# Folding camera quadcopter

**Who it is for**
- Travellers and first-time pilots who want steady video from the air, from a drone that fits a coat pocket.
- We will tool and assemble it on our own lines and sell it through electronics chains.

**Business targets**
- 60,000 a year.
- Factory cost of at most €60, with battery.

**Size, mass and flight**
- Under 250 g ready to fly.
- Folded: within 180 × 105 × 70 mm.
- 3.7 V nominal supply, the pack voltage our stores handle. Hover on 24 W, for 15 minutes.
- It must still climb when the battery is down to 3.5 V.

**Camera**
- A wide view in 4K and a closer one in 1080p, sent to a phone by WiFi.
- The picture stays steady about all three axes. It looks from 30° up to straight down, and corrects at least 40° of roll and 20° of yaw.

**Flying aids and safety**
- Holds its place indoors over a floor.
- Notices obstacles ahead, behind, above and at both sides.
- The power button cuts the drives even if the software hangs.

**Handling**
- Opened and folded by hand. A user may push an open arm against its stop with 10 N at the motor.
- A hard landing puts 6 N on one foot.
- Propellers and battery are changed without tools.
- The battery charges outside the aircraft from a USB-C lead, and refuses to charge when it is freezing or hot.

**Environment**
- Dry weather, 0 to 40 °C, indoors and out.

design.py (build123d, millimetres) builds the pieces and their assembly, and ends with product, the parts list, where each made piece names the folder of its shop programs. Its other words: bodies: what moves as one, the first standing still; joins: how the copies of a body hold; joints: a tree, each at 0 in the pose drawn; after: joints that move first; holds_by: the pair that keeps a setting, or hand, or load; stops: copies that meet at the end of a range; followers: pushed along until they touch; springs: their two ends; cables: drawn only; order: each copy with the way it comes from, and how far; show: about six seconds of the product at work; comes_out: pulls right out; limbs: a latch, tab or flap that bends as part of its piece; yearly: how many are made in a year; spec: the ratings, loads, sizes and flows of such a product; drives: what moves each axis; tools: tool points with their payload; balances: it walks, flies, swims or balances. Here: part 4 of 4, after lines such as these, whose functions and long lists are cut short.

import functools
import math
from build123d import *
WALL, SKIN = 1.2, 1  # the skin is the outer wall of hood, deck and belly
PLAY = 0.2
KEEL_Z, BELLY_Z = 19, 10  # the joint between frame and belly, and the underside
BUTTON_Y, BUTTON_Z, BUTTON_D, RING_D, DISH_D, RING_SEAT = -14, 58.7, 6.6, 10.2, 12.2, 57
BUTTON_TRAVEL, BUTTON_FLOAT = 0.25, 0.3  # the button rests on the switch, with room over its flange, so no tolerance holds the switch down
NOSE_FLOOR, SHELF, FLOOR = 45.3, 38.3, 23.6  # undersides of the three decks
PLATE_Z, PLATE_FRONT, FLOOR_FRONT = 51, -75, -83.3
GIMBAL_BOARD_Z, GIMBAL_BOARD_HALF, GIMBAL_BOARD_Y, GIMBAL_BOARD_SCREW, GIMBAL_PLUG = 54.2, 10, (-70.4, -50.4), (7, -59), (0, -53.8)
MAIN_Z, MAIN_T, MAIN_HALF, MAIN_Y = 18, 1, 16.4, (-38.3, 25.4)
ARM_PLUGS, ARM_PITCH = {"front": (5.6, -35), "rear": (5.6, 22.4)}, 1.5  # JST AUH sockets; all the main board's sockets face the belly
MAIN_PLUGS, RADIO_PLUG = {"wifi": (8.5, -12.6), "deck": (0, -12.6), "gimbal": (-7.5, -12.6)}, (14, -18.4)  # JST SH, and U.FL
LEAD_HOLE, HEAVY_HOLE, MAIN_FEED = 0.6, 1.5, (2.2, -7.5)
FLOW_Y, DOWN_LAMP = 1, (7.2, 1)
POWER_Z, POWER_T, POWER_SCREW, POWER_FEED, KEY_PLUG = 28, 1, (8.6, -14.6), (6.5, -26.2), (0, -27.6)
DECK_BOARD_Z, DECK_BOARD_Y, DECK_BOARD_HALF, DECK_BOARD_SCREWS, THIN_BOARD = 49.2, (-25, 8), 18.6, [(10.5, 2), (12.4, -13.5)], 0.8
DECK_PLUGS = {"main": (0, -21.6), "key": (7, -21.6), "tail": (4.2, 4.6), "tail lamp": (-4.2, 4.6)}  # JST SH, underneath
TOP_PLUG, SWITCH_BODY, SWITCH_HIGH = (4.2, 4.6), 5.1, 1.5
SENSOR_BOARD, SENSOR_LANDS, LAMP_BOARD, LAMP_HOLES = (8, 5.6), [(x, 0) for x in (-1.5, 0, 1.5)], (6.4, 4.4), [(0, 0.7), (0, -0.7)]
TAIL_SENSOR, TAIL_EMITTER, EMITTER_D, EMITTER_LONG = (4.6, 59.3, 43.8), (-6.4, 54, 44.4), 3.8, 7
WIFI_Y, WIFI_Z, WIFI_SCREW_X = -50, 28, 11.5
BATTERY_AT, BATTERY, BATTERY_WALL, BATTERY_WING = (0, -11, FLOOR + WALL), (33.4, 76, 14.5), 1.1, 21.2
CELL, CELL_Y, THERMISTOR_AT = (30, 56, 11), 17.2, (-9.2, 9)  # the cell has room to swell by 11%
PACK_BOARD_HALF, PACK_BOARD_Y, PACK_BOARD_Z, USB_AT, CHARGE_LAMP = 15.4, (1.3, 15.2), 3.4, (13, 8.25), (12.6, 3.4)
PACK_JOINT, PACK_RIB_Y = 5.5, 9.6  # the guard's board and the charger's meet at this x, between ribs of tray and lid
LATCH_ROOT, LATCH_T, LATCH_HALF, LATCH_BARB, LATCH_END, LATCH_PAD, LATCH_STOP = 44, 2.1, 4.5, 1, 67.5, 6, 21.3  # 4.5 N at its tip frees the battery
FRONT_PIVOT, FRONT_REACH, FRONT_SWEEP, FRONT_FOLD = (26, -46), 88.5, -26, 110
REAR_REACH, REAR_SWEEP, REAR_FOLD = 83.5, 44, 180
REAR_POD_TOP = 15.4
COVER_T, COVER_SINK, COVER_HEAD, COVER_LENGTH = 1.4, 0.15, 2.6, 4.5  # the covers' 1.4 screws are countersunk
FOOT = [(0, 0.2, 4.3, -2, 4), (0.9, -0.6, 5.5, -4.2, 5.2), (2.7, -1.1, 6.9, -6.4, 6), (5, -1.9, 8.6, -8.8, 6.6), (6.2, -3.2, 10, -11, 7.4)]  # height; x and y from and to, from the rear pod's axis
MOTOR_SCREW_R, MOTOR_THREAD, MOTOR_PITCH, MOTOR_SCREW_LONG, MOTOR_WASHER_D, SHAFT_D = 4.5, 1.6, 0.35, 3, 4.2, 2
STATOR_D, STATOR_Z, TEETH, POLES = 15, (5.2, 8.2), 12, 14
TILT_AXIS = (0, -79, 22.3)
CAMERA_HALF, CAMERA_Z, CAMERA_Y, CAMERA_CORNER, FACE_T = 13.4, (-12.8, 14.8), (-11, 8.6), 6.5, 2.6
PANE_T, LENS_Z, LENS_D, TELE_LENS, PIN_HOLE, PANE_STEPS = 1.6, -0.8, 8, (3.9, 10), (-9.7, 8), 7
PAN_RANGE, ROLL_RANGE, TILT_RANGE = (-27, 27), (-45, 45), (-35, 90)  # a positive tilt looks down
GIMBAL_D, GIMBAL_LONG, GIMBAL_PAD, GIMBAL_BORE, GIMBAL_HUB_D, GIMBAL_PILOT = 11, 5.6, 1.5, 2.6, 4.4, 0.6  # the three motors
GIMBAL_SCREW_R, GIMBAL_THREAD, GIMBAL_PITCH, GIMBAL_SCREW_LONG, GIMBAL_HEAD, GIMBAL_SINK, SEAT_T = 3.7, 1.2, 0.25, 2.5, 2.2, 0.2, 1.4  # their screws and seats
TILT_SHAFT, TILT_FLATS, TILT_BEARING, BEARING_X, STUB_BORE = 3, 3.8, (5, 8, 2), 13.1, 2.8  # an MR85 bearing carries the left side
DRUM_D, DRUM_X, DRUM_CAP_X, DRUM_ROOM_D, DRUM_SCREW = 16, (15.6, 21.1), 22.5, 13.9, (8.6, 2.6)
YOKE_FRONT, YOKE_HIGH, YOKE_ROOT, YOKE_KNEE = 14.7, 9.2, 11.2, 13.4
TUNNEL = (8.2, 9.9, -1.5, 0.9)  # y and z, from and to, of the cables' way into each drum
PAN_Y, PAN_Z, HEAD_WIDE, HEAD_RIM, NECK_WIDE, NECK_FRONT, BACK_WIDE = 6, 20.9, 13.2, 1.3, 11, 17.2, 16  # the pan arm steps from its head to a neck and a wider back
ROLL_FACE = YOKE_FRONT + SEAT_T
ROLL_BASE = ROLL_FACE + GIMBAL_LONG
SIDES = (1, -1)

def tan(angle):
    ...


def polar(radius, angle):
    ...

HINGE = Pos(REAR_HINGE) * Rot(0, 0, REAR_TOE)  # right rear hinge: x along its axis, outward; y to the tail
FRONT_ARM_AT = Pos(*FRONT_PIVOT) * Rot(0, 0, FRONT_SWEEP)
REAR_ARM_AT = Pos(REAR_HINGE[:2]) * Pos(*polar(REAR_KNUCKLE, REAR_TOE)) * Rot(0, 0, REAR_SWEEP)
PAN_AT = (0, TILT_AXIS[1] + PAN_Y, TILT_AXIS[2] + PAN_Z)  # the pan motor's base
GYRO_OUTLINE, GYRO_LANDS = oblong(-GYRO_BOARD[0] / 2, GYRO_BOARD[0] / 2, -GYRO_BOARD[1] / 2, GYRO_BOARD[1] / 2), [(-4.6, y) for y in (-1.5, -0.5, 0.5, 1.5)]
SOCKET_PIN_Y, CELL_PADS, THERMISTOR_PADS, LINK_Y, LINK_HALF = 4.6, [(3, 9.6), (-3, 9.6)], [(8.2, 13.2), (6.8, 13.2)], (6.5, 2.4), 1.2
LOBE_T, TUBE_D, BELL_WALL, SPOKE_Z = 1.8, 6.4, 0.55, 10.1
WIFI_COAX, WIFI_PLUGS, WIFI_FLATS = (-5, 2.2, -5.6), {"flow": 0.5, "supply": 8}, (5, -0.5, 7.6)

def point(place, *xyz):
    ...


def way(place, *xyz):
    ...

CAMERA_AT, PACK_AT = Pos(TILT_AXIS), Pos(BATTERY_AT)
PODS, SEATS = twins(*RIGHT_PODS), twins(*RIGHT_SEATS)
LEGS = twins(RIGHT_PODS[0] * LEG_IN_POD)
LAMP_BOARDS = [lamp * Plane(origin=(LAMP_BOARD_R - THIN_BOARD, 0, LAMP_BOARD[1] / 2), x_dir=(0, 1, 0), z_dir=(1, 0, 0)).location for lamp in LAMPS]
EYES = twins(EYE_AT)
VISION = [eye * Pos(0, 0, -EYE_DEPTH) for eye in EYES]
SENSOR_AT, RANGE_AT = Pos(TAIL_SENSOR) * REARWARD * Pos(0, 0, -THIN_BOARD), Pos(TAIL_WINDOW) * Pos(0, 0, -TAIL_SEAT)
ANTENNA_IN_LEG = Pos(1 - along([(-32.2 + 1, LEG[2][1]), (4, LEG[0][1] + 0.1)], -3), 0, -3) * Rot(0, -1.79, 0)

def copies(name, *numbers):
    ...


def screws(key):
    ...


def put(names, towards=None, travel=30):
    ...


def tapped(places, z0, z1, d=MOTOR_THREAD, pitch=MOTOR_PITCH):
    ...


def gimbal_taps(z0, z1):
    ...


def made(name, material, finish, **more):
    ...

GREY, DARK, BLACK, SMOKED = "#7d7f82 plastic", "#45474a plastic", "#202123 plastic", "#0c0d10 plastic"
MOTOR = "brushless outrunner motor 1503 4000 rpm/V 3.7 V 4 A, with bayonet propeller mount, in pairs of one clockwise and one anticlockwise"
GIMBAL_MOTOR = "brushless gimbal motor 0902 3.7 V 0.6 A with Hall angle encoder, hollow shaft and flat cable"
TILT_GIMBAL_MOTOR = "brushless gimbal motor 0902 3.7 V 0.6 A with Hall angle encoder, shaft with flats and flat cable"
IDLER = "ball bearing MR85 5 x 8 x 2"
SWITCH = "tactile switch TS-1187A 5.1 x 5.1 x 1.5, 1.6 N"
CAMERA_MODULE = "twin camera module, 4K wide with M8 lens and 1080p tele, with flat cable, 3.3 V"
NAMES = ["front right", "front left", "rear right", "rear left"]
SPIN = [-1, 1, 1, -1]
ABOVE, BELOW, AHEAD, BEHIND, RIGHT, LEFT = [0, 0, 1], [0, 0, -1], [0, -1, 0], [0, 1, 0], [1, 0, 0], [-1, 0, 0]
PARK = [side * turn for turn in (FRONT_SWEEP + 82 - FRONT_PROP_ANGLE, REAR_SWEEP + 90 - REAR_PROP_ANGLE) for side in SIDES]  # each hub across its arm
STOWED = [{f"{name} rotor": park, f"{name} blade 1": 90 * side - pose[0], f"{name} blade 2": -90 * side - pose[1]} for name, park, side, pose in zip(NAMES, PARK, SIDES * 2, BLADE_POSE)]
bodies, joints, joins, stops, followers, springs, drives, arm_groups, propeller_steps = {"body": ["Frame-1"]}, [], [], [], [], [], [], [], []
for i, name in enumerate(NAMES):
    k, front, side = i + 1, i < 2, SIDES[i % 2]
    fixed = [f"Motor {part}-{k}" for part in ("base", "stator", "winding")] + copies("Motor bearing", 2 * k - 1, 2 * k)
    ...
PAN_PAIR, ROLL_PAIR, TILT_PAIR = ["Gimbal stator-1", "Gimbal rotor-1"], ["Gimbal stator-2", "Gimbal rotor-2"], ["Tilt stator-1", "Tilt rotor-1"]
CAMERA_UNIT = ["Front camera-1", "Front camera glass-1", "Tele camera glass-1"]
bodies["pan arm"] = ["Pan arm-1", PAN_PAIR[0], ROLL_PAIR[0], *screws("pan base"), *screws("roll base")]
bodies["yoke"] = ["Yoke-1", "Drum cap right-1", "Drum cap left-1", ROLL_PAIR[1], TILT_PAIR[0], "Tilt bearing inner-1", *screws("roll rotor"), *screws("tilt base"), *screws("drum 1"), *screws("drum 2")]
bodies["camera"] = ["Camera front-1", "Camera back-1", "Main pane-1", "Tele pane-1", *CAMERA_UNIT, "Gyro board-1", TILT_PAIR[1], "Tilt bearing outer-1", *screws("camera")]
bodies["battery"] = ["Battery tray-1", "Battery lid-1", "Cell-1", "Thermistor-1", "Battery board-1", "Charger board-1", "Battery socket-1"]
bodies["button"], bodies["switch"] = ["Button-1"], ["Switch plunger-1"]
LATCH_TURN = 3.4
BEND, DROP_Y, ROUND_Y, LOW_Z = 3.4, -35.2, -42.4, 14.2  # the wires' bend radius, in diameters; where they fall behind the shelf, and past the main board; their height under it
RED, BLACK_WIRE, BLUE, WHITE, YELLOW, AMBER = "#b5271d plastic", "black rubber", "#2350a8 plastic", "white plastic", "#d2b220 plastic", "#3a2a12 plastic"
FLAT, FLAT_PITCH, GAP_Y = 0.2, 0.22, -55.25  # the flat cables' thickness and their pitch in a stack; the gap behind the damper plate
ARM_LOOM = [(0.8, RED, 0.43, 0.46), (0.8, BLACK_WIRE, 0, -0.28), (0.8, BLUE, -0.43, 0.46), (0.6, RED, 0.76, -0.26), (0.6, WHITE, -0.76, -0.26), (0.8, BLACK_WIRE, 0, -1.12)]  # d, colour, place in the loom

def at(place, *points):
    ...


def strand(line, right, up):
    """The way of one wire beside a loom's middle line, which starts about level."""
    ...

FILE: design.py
def wire(d, finish, *runs, side=1):
    """A wire through runs of (body, corners), with each corner rounded; from one run to the next it is free to bend and twist."""
    through = []
    for body, corners in runs:
        corners = [Vector(side * p.X, p.Y, p.Z) for p in map(Vector, corners)]
        ways = [(b - a).normalized() for a, b in zip(corners, corners[1:])]
        stations = [(corners[0], ways[0])]
        for corner, a, b in zip(corners[1:], ways, ways[1:]):
            cut = max(BEND * d * tan(a.get_angle(b) / 2), 0.6)
            stations += [(corner - a * cut, a), (corner + b * cut, b)]
        through += [[body, [round(v, 2) for v in p], [round(v, 3) for v in heading]] for p, heading in stations + [(corners[-1], ways[-1])]]
    return {"d": d, "finish": finish, "through": through}


def into_hole(place, z, rise):
    return [(*place, z + rise), (*place, z)]


def mouth(place, z, pin, pins, facing=-1, lead=3):
    """Out of one pin of a JST SH plug that faces the nose (-1) or the tail (1)."""
    x, y = place[0] + pin - (pins - 1) / 2, place[1] + facing * 2.6
    return [(x, y, z), (x, y + facing * lead, z)]


def under_main(name, pin, pins):
    """From a socket under the main board, forward below the front arms' plugs."""
    start = mouth(MAIN_PLUGS[name], MAIN_Z - 1.5, pin, pins, lead=2)
    return start + [(start[0][0], start[1][1] - 5, LOW_Z)]


def arm_wires(i):
    """Three motor leads, two lamp leads and, in front, the antenna's lead: along the arm, through its hollow hinge, and in a loop to their plug on the belly side of the main board."""
    front, side, right = i < 2, SIDES[i % 2], i - i % 2
    (x, y), facing, level = ARM_PLUGS["front" if front else "rear"], -1 if front else 1, MAIN_Z - 1
    if front:
        line = at(FRONT_ARM_AT, (78.4, 0, 37.4), (71, -1.1, 38.8), (22, -1.1, 42.6), (12, 0, 43.9), (0, 0, 43.9), (0, 0, 47.6), (0, 0, 50.8)) + [(*FRONT_PIVOT, 55.1), (13.5, DROP_Y, 53), (8.6, DROP_Y, 35), (6.4, -39.5, 28.5)]
    else:
        line = at(REAR_ARM_AT, (73.6, 0, 9.5), (64, -1.3, 12), (26, -1.3, 15.8), (9, 0, KEEL_Z), (0, 0, KEEL_Z)) + at(HINGE, (0, 0, 0), (-11, 0, 0), (-13, 0, 0))
    parting = 6
    starts = [at(SEATS[right], (-5.8, v, STATOR_Z[0] - 1.3), (-5.8, v, -3.1)) for v in (0.86, 0, -0.86)]
    starts += [at(LAMP_BOARDS[right], (*land, 0), (*land, -3)) + at(PODS[right], (-3, v, -6.5)) for land, v in zip(LAMP_HOLES, (1.5, -1.5))]
    lanes = [x + ARM_PITCH * pin * facing * side for pin in (2, 0, -2, 1, -1)]
    ends = [([(u, ROUND_Y, 23), (u, ROUND_Y, level)] if front else [(u - 1.2, 36.5, 18), (u - 1.2, y + 7, level)]) + [(u, y + facing * 4.2, level), (u, y + facing * 2.6, level)] for u in lanes]
    if front:
        starts.append(at(LEGS[0] * ANTENNA_IN_LEG, (0.5, 0, 0), (2, 0, 4.7)))
        u, v, w = Vector(0, WIFI_Y, WIFI_Z) + Vector(WIFI_COAX)
        ends.append([(10.2, ROUND_Y - 1, 22), (10.2, ROUND_Y - 1, LOW_Z), (12, -28, LOW_Z), (RADIO_PLUG[0], RADIO_PLUG[1] - 5, MAIN_Z - 1.7), (*RADIO_PLUG, MAIN_Z - 1.7)] if side > 0 else
                    [(-u, v + 5, w), (-u, v, w)])
    return [wire(d, colour, (f"{NAMES[i]} arm", start + way_in[:parting]), ("body", way_in[parting:] + stop), side=side)
            for (d, colour, *place), start, stop in zip(ARM_LOOM, starts, ends) for way_in in [strand(line, *place)]]


def gimbal_cables():
    """Five flat cables, 2 wide, lie on one another through the pan motor's shaft, and four of them down the pan arm. Three go on through the roll motor's shaft and along the yoke,
    and two of these through the stub into the camera. Each twists along an axis, and is taped down between."""
    (_, y, z), out, under, behind = PAN_AT, GIMBAL_BOARD_Z + THIN_BOARD + 1, PAN_Z - SEAT_T / 2, ROLL_BASE + SEAT_T / 2
    line = [(0, GIMBAL_BOARD_Y[0] + 1, out), (0, y, out), (0, y, PLATE_Z),
            *at(CAMERA_AT, (0, PAN_Y, PAN_Z + 0.2), (0, PAN_Y, under), (0, NECK_FRONT - 2, under), (0, behind, 11), (0, behind, 0), (0, ROLL_BASE - 0.3, 0))]
    pan, roll, tilt, gyro, video = [strand(line, 0, FLAT_PITCH * lane) for lane in (2, 1, 0, -1, -2)]
    mouth_y = sum(TUNNEL[:2]) / 2
    bow = [(0, YOKE_FRONT + 0.8), (0, YOKE_FRONT - 0.25), (YOKE_KNEE - 2.6, YOKE_FRONT - 0.25), (YOKE_KNEE, YOKE_FRONT - 1.3), (DRUM_X[0] - 0.3, YOKE_ROOT), (DRUM_X[0] - 0.3, mouth_y)]
    to_motor = at(CAMERA_AT, *bow, (DRUM_X[1] - 0.7, mouth_y), (DRUM_X[1] - 0.7, GIMBAL_D / 2))
    to_stub = at(CAMERA_AT, *[(-u - 0.3 * (u == 0), v) for u, v in bow + [(DRUM_X[0] + 3.4, mouth_y), (DRUM_X[0] + 3.4, 0), (DRUM_X[0] + 2.4, 0)]])
    gyro_y, module_y, plate = CAMERA_Y[1] - WALL - THIN_BOARD - FLAT / 2, CAMERA_Y[0] + FACE_T + 4.2 + FLAT / 2, PLATE_Z + WALL + 0.3
    from_module = to_wifi(0)[::-1] + [(0, GAP_Y, plate), (0, video[2].Y, plate), video[2]]
    return [wire(FLAT, AMBER, ("body", pan[:3]), ("pan arm", pan[3:5] + at(CAMERA_AT, (0, PAN_Y - 2.6, PAN_Z - FLAT / 2)))),
            wire(FLAT, AMBER, ("body", roll[:3]), ("pan arm", roll[3:7] + at(CAMERA_AT, (0, ROLL_BASE + FLAT / 2, 3)))),
            wire(FLAT, AMBER, ("body", tilt[:3]), ("pan arm", tilt[3:]), ("yoke", to_motor)),
            wire(FLAT, AMBER, ("body", gyro[:3]), ("pan arm", gyro[3:]), ("yoke", strand(to_stub, -FLAT_PITCH / 2, 0)), ("camera", at(CAMERA_AT, (-10, 0.1), (-8.6, 0.1), (-8.6, gyro_y), (GYRO_LANDS[0][0], gyro_y)))),
            wire(FLAT, BLACK_WIRE, ("body", from_module), ("pan arm", video[3:]), ("yoke", strand(to_stub, FLAT_PITCH / 2, 0)), ("camera", at(CAMERA_AT, (-10, -0.1), (-8.6, -0.1), (-8.6, module_y), (-4, module_y))))]


def to_wifi(k):
    """From the gap between the damper plate and the bridge, down the frame's cable way to a socket on the WiFi module's upper edge."""
    pitch, y, top = WIFI_FLATS
    return [(k * (GIMBAL_BOARD_HALF + 1.4), GAP_Y, NOSE_FLOOR + 2.3), (k * pitch, WIFI_Y + y, NOSE_FLOOR + 2), (k * pitch, WIFI_Y + y, WIFI_Z + top)]


def into_wifi(name, dx=0.0):
    return [(WIFI_PLUGS[name] + dx, WIFI_Y + 2.4, WIFI_Z - 7.8)]

# Rails: the cell gives 3.7 V (7.8 A in a hover, 15.7 A at full throttle, 28 A for 50 ms in a throttle step) through two 20 AWG leads, the guard on the battery board (it trips above 50 A)
#   and the blade plug (2 x 8 A a pole) to the power board. Its master transistor feeds the main board through two 20 AWG leads. There a regulator makes 3.3 V, 0.6 A, for the
#   controller, gyro, barometer, radio and deck board, and a 1.1 A resettable fuse gives AUX (3.7 V) for video (0.4 A), gimbal (0.3 A) and lamps (0.1 A).
# Charger board: 5 V from its USB-C socket, 0.5 A to the battery board by two wire links. A thermistor on the cell goes to it by two wires.
# Power button: two wires to a latch on the power board, which works the master transistor. It cuts the drives and all else, with no program between.
# Motors 1 to 4: each has a three-phase driver on the main board (3.6 A peak) and three 28 AWG leads through its arm. They are sensorless, with no brake or encoder.
# Lamps 1 to 4: AUX and a switching transistor, two leads through each arm. An arm's five contacts are pushed into their keyed housing after they have passed the hinge.
# Antennas: a coaxial lead each, the right to the radio, the left to the WiFi module.
# Gimbal board: AUX, ground and a serial line, three wires. Pan, roll and tilt motor each have a three-phase driver there (1.3 A), and two analogue inputs for their Hall encoder;
#   the camera's gyro board has 3.3 V and I2C. Their four flat cables are the branches of one harness, in a 20-way socket. The motors have no brake.
# Twin camera and both vision cameras: a flat cable each to the WiFi module; flow camera: a round lead. The module has AUX, two grounds and a serial pair, five wires.
# Deck board: 3.3 V, ground and I2C, four wires, and four on to the upward range sensor. It carries both side sensors; three wires go to the tail's receiver, and two to its lamp.
# Silicone tacks all soldered ends. Each lead has 30 mm of slack to plug it with its shell held aside; neither is drawn
UNDER_DECK, OVER_DECK = DECK_BOARD_Z - 1.5, DECK_BOARD_Z + THIN_BOARD + 1.5
cables = [cable for i in range(4) for cable in arm_wires(i)] + gimbal_cables()
cables += [wire(FLAT, BLACK_WIRE, ("body", at(VISION[0], (0, 0, -THIN_BOARD), (0, 0, -3.6)) + [(17.8, -72, 55.2), (16.4, -61, 54.8), (GIMBAL_BOARD_HALF + 1.4, GAP_Y, 54)] + to_wifi(1)), side=side) for side in SIDES]
for pin, colour in enumerate((BLACK_WIRE, WHITE, YELLOW, BLACK_WIRE, RED)):
    cables.append(wire(0.6, colour, ("body", under_main("wifi", pin, 5) + [(*(end := into_wifi("supply", pin - 2))[0][:2], LOW_Z)] + end)))
for pin, colour in enumerate((WHITE, YELLOW, BLACK_WIRE, RED)):
    x, (_, y, z) = pin - 1.5, RANGE_AT.position
    cables += [wire(0.5, colour, ("body", under_main("deck", pin, 4) + [(x, ROUND_Y, LOW_Z), (x, ROUND_Y, 26), (x, DROP_Y - 1, 33), (x, DROP_Y - 1, UNDER_DECK), mouth(DECK_PLUGS["main"], UNDER_DECK, pin, 4)[0]])),
               wire(0.5, colour, ("body", mouth(TOP_PLUG, OVER_DECK, pin, 4, 1) + [(x, y - 10, z - THIN_BOARD - 0.25), (x, y - 1, z - THIN_BOARD - 0.25)]))]
for pin, colour in enumerate((YELLOW, BLACK_WIRE, RED)):
    x, land, level = pin * 0.6 - 3.6, SENSOR_LANDS[pin], GIMBAL_BOARD_Z + THIN_BOARD + 1.5
    cables += [wire(0.5, colour, ("body", under_main("gimbal", pin, 3) + [(x, ROUND_Y - 2.2, LOW_Z), (x, ROUND_Y - 2.2, 27), (x, DROP_Y - 1, 35), (x, DROP_Y - 1, level), *mouth(GIMBAL_PLUG, level, pin, 3, 1)[::-1]])),
               wire(0.5, colour, ("body", at(SENSOR_AT, (*land, 0), (*land, -8)) + mouth(DECK_PLUGS["tail"], UNDER_DECK, pin, 3, 1)[::-1]))]
for pin, colour in enumerate((RED, BLACK_WIRE)):
    x, side, (key, key_lead) = pin - 0.5, SIDES[pin], mouth(KEY_PLUG, POWER_Z + POWER_T + 1.5, pin, 2)
    feed, drop = (*POWER_FEED, POWER_Z + POWER_T), MAIN_HALF + 1.6
    cables += [wire(0.5, colour, ("body", at(Pos(TAIL_EMITTER), (x, 0, 0), (x, -6, 0)) + mouth(DECK_PLUGS["tail lamp"], UNDER_DECK, pin, 2, 1)[::-1])),
               wire(0.5, WHITE, ("body", [key, key_lead, (x + 4.6, key_lead[1] + 1, 41), (x + 6, key_lead[1] + 2.5, UNDER_DECK), *mouth(DECK_PLUGS["key"], UNDER_DECK, pin, 2)[::-1]])),
               wire(1.6, colour, ("body", [feed, (*POWER_FEED, 35), (drop, POWER_FEED[1], 35), (drop, POWER_FEED[1] + 1, 12.3), *into_hole(MAIN_FEED, MAIN_Z, -5.7)]), side=side),
               wire(1.6, colour, ("battery", at(PACK_AT, (CELL_PADS[pin][0], CELL_Y, PACK_BOARD_Z + THIN_BOARD + 5.8), *into_hole(CELL_PADS[pin], PACK_BOARD_Z + THIN_BOARD, 5.8)))),
               wire(0.4, "copper", ("battery", at(PACK_AT, *[(PACK_JOINT + s * LINK_HALF, LINK_Y[pin], PACK_BOARD_Z - 0.2) for s in SIDES]))),
               wire(0.4, YELLOW, ("battery", at(PACK_AT, (THERMISTOR_AT[0] + 5, CELL_Y - 0.25, 8.4 + side * 0.4), (THERMISTOR_PADS[pin][0], CELL_Y - 0.25, 8.4 + side * 0.4),
                                                *into_hole(THERMISTOR_PADS[pin], PACK_BOARD_Z + THIN_BOARD, 4.2 + side * 0.4))))]
cables += [wire(1.1, BLACK_WIRE, ("body", [(0, FLOW_Y - 3, MAIN_Z - 4.2), (0, FLOW_Y - 6, MAIN_Z - 4.2), (0, -12, 12.8), (*into_wifi("flow")[0][:2], 12.8), *into_wifi("flow")]))]

product = {
    "name": "Folding camera quadcopter",
    "yearly": 60000,
    "pieces": {
        **{k: v for name in ("Frame", "Hood", "Deck", "Nose mask", "Belly", "Hinge cap right", "Hinge cap left", "Button", "Battery tray", "Battery lid") for k, v in made(name, "ABS", GREY).items()},
        **{k: v for name in ("Front arm right", "Front arm left", "Rear arm right", "Rear arm left", "Front cover right", "Front cover left", "Rear cover right", "Rear cover left", "Leg")
           for k, v in made(name, "ABS", DARK).items()},
        **{k: v for name in ("Intake wall", "Hinge bridge", "Lens bezel", "Damper plate") for k, v in made(name, "ABS", BLACK).items()},
        **{k: v for name in ("Camera front", "Camera back", "Yoke", "Drum cap right", "Drum cap left", "Pan arm") for k, v in made(name, "ABS", "#2e2f32 plastic").items()},
        **{k: v for name in ("Corner lens", "Side window", "Tail window") for k, v in made(name, "PC", SMOKED).items()},  # smoked; the cameras and infrared sensors behind see through it
        **{k: v for name in ("Front lamp lens", "Rear lamp lens", "Light ring") for k, v in made(name, "PC", "#6f7576 plastic").items()},  # translucent
        **{k: v for name in ("Main pane", "Tele pane") for k, v in made(name, "PC", "#141a18 plastic").items()},
        **{k: v for name in ("Clockwise hub base", "Anticlockwise hub base", "Hub cap") for k, v in made(name, "PA6-GF30", "#2e2f32 plastic").items()},
        **{k: v for name in ("Clockwise blade", "Anticlockwise blade") for k, v in made(name, "PA6", "#55575a plastic").items()},
        **{k: v for name in ("Main board", "Power board", "Deck board", "Battery board", "Charger board", "Sensor board", "Lamp board", "Gimbal board", "Gyro board") for k, v in made(name, "FR4", "black").items()},
        **made("Vent grille", "PA6", BLACK), **made("Detent plunger", "acetal (POM)", "white plastic"), **made("Detent spring", "spring steel", "steel"),
        **made("Hub spring", "spring steel", "steel"), **made("Blade rivet", "cold-heading steel C10C", "nickel", set=True),
        "Motor base": {"bought": MOTOR, "material": "aluminium", "finish": "black", "grams": 0.7, "threads": tapped([polar(MOTOR_SCREW_R, a) for a in (0, 120, 240)], 0, LOBE_T)},
        "Motor bearing": {"bought": MOTOR, "material": "steel", "finish": "steel", "grams": 0.2},
        "Motor stator": {"bought": MOTOR, "material": "steel", "finish": "steel", "grams": 1.7},
        "Motor winding": {"bought": MOTOR, "material": "copper", "finish": "copper", "grams": 1.5},
        "Motor bell": {"bought": MOTOR, "material": "steel", "finish": "aluminium", "grams": 2},
        "Motor magnets": {"bought": MOTOR, "material": "steel", "finish": "nickel", "grams": 1},
        "Clockwise motor cap": {"bought": MOTOR, "material": "aluminium", "finish": "black", "grams": 0.7},
        "Anticlockwise motor cap": {"bought": MOTOR, "material": "aluminium", "finish": "black", "grams": 0.7},
        "Motor shaft": {"bought": MOTOR, "material": "steel", "finish": "steel", "grams": 0.35},
        "Gimbal stator": {"bought": GIMBAL_MOTOR, "material": "steel", "finish": "black", "grams": 1, "threads": gimbal_taps(0, GIMBAL_PAD)},
        "Gimbal rotor": {"bought": GIMBAL_MOTOR, "material": "steel", "finish": "black", "grams": 0.9, "threads": gimbal_taps(GIMBAL_LONG, GIMBAL_LONG - GIMBAL_PAD)},
        "Tilt stator": {"bought": TILT_GIMBAL_MOTOR, "material": "steel", "finish": "black", "grams": 1, "threads": gimbal_taps(0, GIMBAL_PAD)},
        "Tilt rotor": {"bought": TILT_GIMBAL_MOTOR, "material": "steel", "finish": "black", "grams": 1},
        "Tilt bearing inner": {"bought": IDLER, "material": "steel", "finish": "steel", "grams": 0.11},
        "Tilt bearing outer": {"bought": IDLER, "material": "steel", "finish": "steel", "grams": 0.15},
        "Front camera": {"bought": CAMERA_MODULE, "material": "PC", "finish": BLACK, "grams": 1.5},
        "Front camera glass": {"bought": CAMERA_MODULE, "material": "PC", "finish": "#1d4a38 plastic", "grams": 0.05},
        "Tele camera glass": {"bought": CAMERA_MODULE, "material": "PC", "finish": "#1d4a38 plastic", "grams": 0.01},
        "Vision camera": {"bought": "wide-angle obstacle camera module 480p with flat cable, 3.3 V", "material": "PC", "finish": BLACK, "grams": 0.2},
        "Range sensor": {"bought": "infrared time-of-flight range sensor module VL53L0X, I2C, 3.3 V, with leads and plug", "material": "FR4", "finish": "black", "grams": 0.1},
        "Flow camera": {"bought": "optical-flow camera module 480p with round lead and plug, 3.3 V", "material": "PC", "finish": BLACK, "grams": 0.6},
        "WiFi module": {"bought": "WiFi video and stereo vision module for five cameras 3.7 V 1.5 W", "material": "FR4", "finish": "black", "grams": 2.7},
        "Antenna": {"bought": "2.4 GHz antenna strip with coaxial lead and U.FL plug", "material": "FR4", "finish": "black", "grams": 0.2},
        "Battery plug": {"bought": "battery blade plug, 4 pins, 2.5 pitch, 8 A a pin", "material": "PA6", "finish": BLACK, "grams": 0.8},
        "Battery socket": {"bought": "battery blade socket, 4 pins, 2.5 pitch, 8 A a pin", "material": "PA6", "finish": BLACK, "grams": 0.8},
        "Cell": {"bought": "lithium polymer cell 3.7 V 1800 mAh 15C", "material": "aluminium", "finish": "aluminium", "grams": 41},
        "Thermistor": {"bought": "NTC film thermistor 10k B3435 with leads", "material": "PA6", "finish": "#b9701c plastic", "grams": 0.03},
        "Infrared lamp": {"bought": "infrared LED 3 mm 940 nm 100 mA in a black sleeve, with leads and plug", "material": "PC", "finish": BLACK, "grams": 0.15},
        "Damper": {"bought": "hollow silicone gimbal damping ball 7.4 mm, 30 Shore A, for 3 mm holes", "material": "silicone", "finish": "black rubber", "grams": 0.09},
        "Power switch": {"bought": SWITCH, "material": "PA6", "finish": "steel", "grams": 0.04},
        "Switch plunger": {"bought": SWITCH, "material": "brass", "finish": "brass", "grams": 0.02},
        "Grommet": {"bought": "silicone grommet for a 3.2 hole in a 1 mm board", "material": "silicone", "finish": "black rubber", "grams": 0.04},
        "Eyelet": {"bought": "brass eyelet 2.3 x 3 for a grommet", "material": "brass", "finish": "brass", "grams": 0.06},
        "Cover screw": {"bought": "countersunk tapping screw for plastics 1.4 x 4.5", "material": "steel", "finish": "blackened steel", "grams": 0.06,
                        "threads": [{"male": True, "d": 1.4, "pitch": -0.5, "from": [0, 0, -0.6], "to": [0, 0, -COVER_LENGTH]}]},
        "Gimbal screw": {"bought": "countersunk machine screw M1.2 x 2.5 with nylon patch", "material": "steel", "finish": "blackened steel", "grams": 0.025,
                         "threads": [{"male": True, "d": GIMBAL_THREAD, "pitch": GIMBAL_PITCH, "from": [0, 0, -0.5], "to": [0, 0, -GIMBAL_SCREW_LONG]}]},
        "Motor screw": {"bought": "washer-head machine screw M1.6 x 3 with nylon patch", "material": "steel", "finish": "blackened steel", "grams": 0.12,
                        "threads": [{"male": True, "d": MOTOR_THREAD, "pitch": MOTOR_PITCH, "from": [0, 0, -0.3], "to": [0, 0, -MOTOR_SCREW_LONG]}]},
        "Shell screw": {"bought": "TAPPING 1.7x5"}, "Board screw": {"bought": "TAPPING 1.7x7"}, "Small screw": {"bought": "TAPPING 1.4x4"}},
    "bodies": bodies,
    "joins": joins + [
        *[[f"Lens bezel-{k}", other, "glue"] for k in (1, 2) for other in ("Nose mask-1", f"Corner lens-{k}", f"Vision camera-{k}")],
        *[[name, "Deck-1", "glue"] for name in (*copies("Side window", 1, 2), "Tail window-1", "Light ring-1", "Sensor board-1", "Infrared lamp-1", "Range sensor-1")],
        ["Vent grille-1", "Hood-1", "glue"], ["Gyro board-1", "Camera back-1", "glue"],
        *[[name, "Camera front-1", "glue"] for name in ("Main pane-1", "Tele pane-1", "Front camera-1")], *[[glass, "Front camera-1", "glue"] for glass in CAMERA_UNIT[1:]],
        ["Power switch-1", "Deck board-1", "solder"], ["Battery plug-1", "Power board-1", "solder"], ["Battery socket-1", "Battery board-1", "solder"],
        ["Flow camera-1", "Main board-1", "glue"], ["Cell-1", "Battery tray-1", "glue"], ["Thermistor-1", "Cell-1", "glue"],  # double-sided tape
        ["Battery lid-1", "Battery tray-1", "weld"]],  # ultrasonic; its ridge is drawn as melted
    "joints": joints + [
        {"name": "camera pan", "type": "hinge", "on": "body", "moves": "pan arm", "at": list(PAN_AT), "axis": ABOVE, "range": list(PAN_RANGE)},
        {"name": "camera roll", "type": "hinge", "on": "pan arm", "moves": "yoke", "at": point(CAMERA_AT, 0, ROLL_FACE, 0), "axis": BEHIND, "range": list(ROLL_RANGE)},
        {"name": "camera tilt", "type": "hinge", "on": "yoke", "moves": "camera", "at": list(TILT_AXIS), "axis": [1, 0, 0], "range": list(TILT_RANGE)},
        {"name": "power button", "type": "slide", "on": "body", "moves": "button", "at": [0, BUTTON_Y, RING_SEAT], "axis": BELOW, "range": [-BUTTON_FLOAT, BUTTON_TRAVEL], "holds_by": "hand"},
        {"name": "power switch", "type": "slide", "on": "body", "moves": "switch", "at": [0, BUTTON_Y, DECK_BOARD_Z + SWITCH_HIGH], "axis": BELOW, "range": [0, BUTTON_TRAVEL]},
        {"name": "battery slide", "type": "slide", "on": "body", "moves": "battery", "at": list(BATTERY_AT), "axis": BEHIND, "range": [0, BATTERY[1]], "comes_out": True,
         "after": {"latch": LATCH_TURN}, "holds_by": ["Frame-1", "Battery tray-1"]}],
    "limbs": [{"name": "latch", "of": "Frame-1", "box": [[-LATCH_HALF - 0.5, LATCH_ROOT + 0.5, FLOOR - LATCH_PAD - 0.5], [LATCH_HALF + 0.5, LATCH_END + 1, FLOOR + WALL + 1.5]],
               "at": [0, LATCH_ROOT, FLOOR + WALL - LATCH_T / 2], "axis": [-1, 0, 0], "range": [0, LATCH_TURN]}],
    "stops": stops + [{"joint": "battery slide", "at": 0, "between": ["Battery tray-1", "Frame-1"]}, {"joint": "power button", "at": -BUTTON_FLOAT, "between": ["Button-1", "Light ring-1"]}],
    "followers": followers + [{"joint": "power switch", "between": ["Switch plunger-1", "Button-1"], "toward": -1}],
    "springs": springs,
    "drives": drives + [{"joint": f"camera {axis}", "by": pair, "rated": 0.002, "peak": 0.0045, "speed": 200} for axis, pair in (("pan", PAN_PAIR[::-1]), ("roll", ROLL_PAIR), ("tilt", TILT_PAIR))],
    "tools": [{"on": "Camera front-1", "at": point(CAMERA_AT, 0, CAMERA_Y[0], LENS_Z), "payload_kg": 0}],
    "balances": True,  # it flies
    "cables": cables,
    "order": [
        put("Frame-1"),
        {"group": "nose", "steps": [put("Nose mask-1"), *[step for k, eye in enumerate(EYES, 1) for step in (
            put(f"Lens bezel-{k}", way(eye, 0, 0, 1), 10), put(f"Corner lens-{k}", way(eye, 0, 0, 1), 8), put(f"Vision camera-{k}", way(eye, 0, 0, -1), 20))]]},
        put("@nose", AHEAD, 25), put(screws("mask"), BEHIND, 12),
        *arm_groups[0], *arm_groups[1], put("Hinge bridge-1", ABOVE, 15), put(screws("bridge"), ABOVE, 10),
        put(copies("Damper", 1, 2, 3, 4), ABOVE, 15), put("Damper plate-1", ABOVE, 10),
        {"group": "gimbal", "steps": [
            put("Yoke-1"), put(ROLL_PAIR, BEHIND, 10), put(screws("roll rotor"), AHEAD, 10), put(["Tilt bearing inner-1", "Tilt bearing outer-1"], RIGHT, 6),
            {"group": "tilt motor", "steps": [put("Drum cap right-1"), put(TILT_PAIR, LEFT, 10), put(screws("tilt base"), RIGHT, 8)]},
            put("@tilt motor", RIGHT, 15), put(screws("drum 1"), RIGHT, 10), put("Drum cap left-1", LEFT, 10), put(screws("drum 2"), LEFT, 10),
            {"group": "camera back", "steps": [put("Camera back-1"), put("Gyro board-1", AHEAD, 12)]}, {"put": ["@camera back"], "path": [[0, TILT_BEARING[1] / 2 + PLAY, 0], [0, 0, -35]]},
            {"group": "camera front", "steps": [put("Camera front-1"), put(["Main pane-1", "Tele pane-1"], AHEAD, 6), put(CAMERA_UNIT, BEHIND, 15)]},
            put("@camera front", AHEAD, 20), put(screws("camera"), BEHIND, 15),
            {"group": "pan arm", "steps": [put("Pan arm-1"), put(PAN_PAIR, ABOVE, 10), put(screws("pan base"), BELOW, 8)]}, put("@pan arm", BEHIND, 30), put(screws("roll base"), BEHIND, 8)]},
        put("@gimbal", BELOW, 50), put(screws("pan rotor"), ABOVE, 10), put("Gimbal board-1", ABOVE, 10), put(screws("gimbal board"), ABOVE, 10),
        {"group": "power board", "steps": [put("Power board-1"), put("Battery plug-1", ABOVE, 8)]}, put("@power board", ABOVE, 30), put(screws("power"), ABOVE, 30),
        {"group": "hood", "steps": [put("Hood-1"), put("Vent grille-1", BELOW, 15)]}, put("@hood", ABOVE, 25), put(screws("hood"), BELOW, 40),
        {"group": "deck", "steps": [
            put("Deck-1"), put([*copies("Side window", 1, 2), "Tail window-1"], ABOVE, 10), put("Range sensor-1", BELOW, 15), put(["Light ring-1", "Sensor board-1", "Infrared lamp-1"], BELOW, 15), put("Button-1", BELOW, 15),
            {"group": "deck board", "steps": [put("Deck board-1"), put(["Power switch-1", "Switch plunger-1"], ABOVE, 5)]}, put("@deck board", BELOW, 15), put(screws("deck board"), BELOW, 12)]},
        put("@deck", ABOVE, 25), put(screws("deck"), BELOW, 35),
        {"group": "intake", "steps": [put("Intake wall-1"), put("WiFi module-1", BEHIND, 8), put(screws("wifi"), BEHIND, 8)]}, put("@intake", BELOW, 30),
        {"group": "main board", "steps": [put("Main board-1"), put("Flow camera-1", BELOW, 8), put(copies("Grommet", 1, 2, 3, 4), ABOVE, 8)]},
        put("@main board", BELOW, 30), put(copies("Eyelet", 1, 2, 3, 4), BELOW, 8), put(copies("Board screw", 1, 2, 3, 4), BELOW, 12),
        *arm_groups[2], *arm_groups[3], put("Belly-1", BELOW, 20), put(screws("belly"), BELOW, 16),
        *propeller_steps,
        {"group": "battery", "steps": [
            put("Battery tray-1"), {"group": "battery board", "steps": [put("Battery board-1"), put("Battery socket-1", ABOVE, 6)]}, put("@battery board", ABOVE, 18), put("Charger board-1", ABOVE, 18),
            {"group": "cell", "steps": [put("Cell-1"), put("Thermistor-1", AHEAD, 5)]}, put("@cell", ABOVE, 18), put("Battery lid-1", ABOVE, 12)]},
        put("@battery", BEHIND, 80)],
    "show": [
        {"move": {"power button": BUTTON_TRAVEL}, "seconds": 0.2},
        *[{"move": {**{f"{name} rotor": 450 * k * spin + park * (k == 4) for name, spin, park in zip(NAMES, SPIN, PARK)}, "camera pan": pan, "camera roll": roll, "camera tilt": tilt, "power button": 0}, "seconds": 0.8, "steady": True}
          for k, (pan, roll, tilt) in enumerate(((25, 0, -30), (-25, 30, 0), (0, -30, 90), (0, 0, 0)), 1)],
        {"move": {joint: angle for stowed in STOWED for joint, angle in stowed.items() if "blade" in joint}, "seconds": 0.7},
        {"move": {f"{name} fold": REAR_FOLD for name in NAMES[2:]}, "seconds": 1.2},
        {"move": {f"{name} fold": FRONT_FOLD for name in NAMES[:2]}, "seconds": 1.1}],
    "spec": {"grams": 190, "volts": 3.7, "watts": 24, "run_hours": 0.25,
             "loads": [*[{"joint": f"{name} fold", "newtons": 10} for name in NAMES[::2]],  # a hand that opens an arm against its stop
                       {"on": "Leg-1", "newtons": 6, "way": ABOVE},  # a landing on one foot at 3 g, which is six times a rotor's thrust
                       {"on": "Rear cover right-1", "newtons": 6, "way": ABOVE, "at": point(PODS[2] * Rot(0, 0, -REAR_SWEEP), sum(FOOT[0][1:3]) / 2, sum(FOOT[0][3:]) / 2, -REAR_POD_TOP)}]},
}
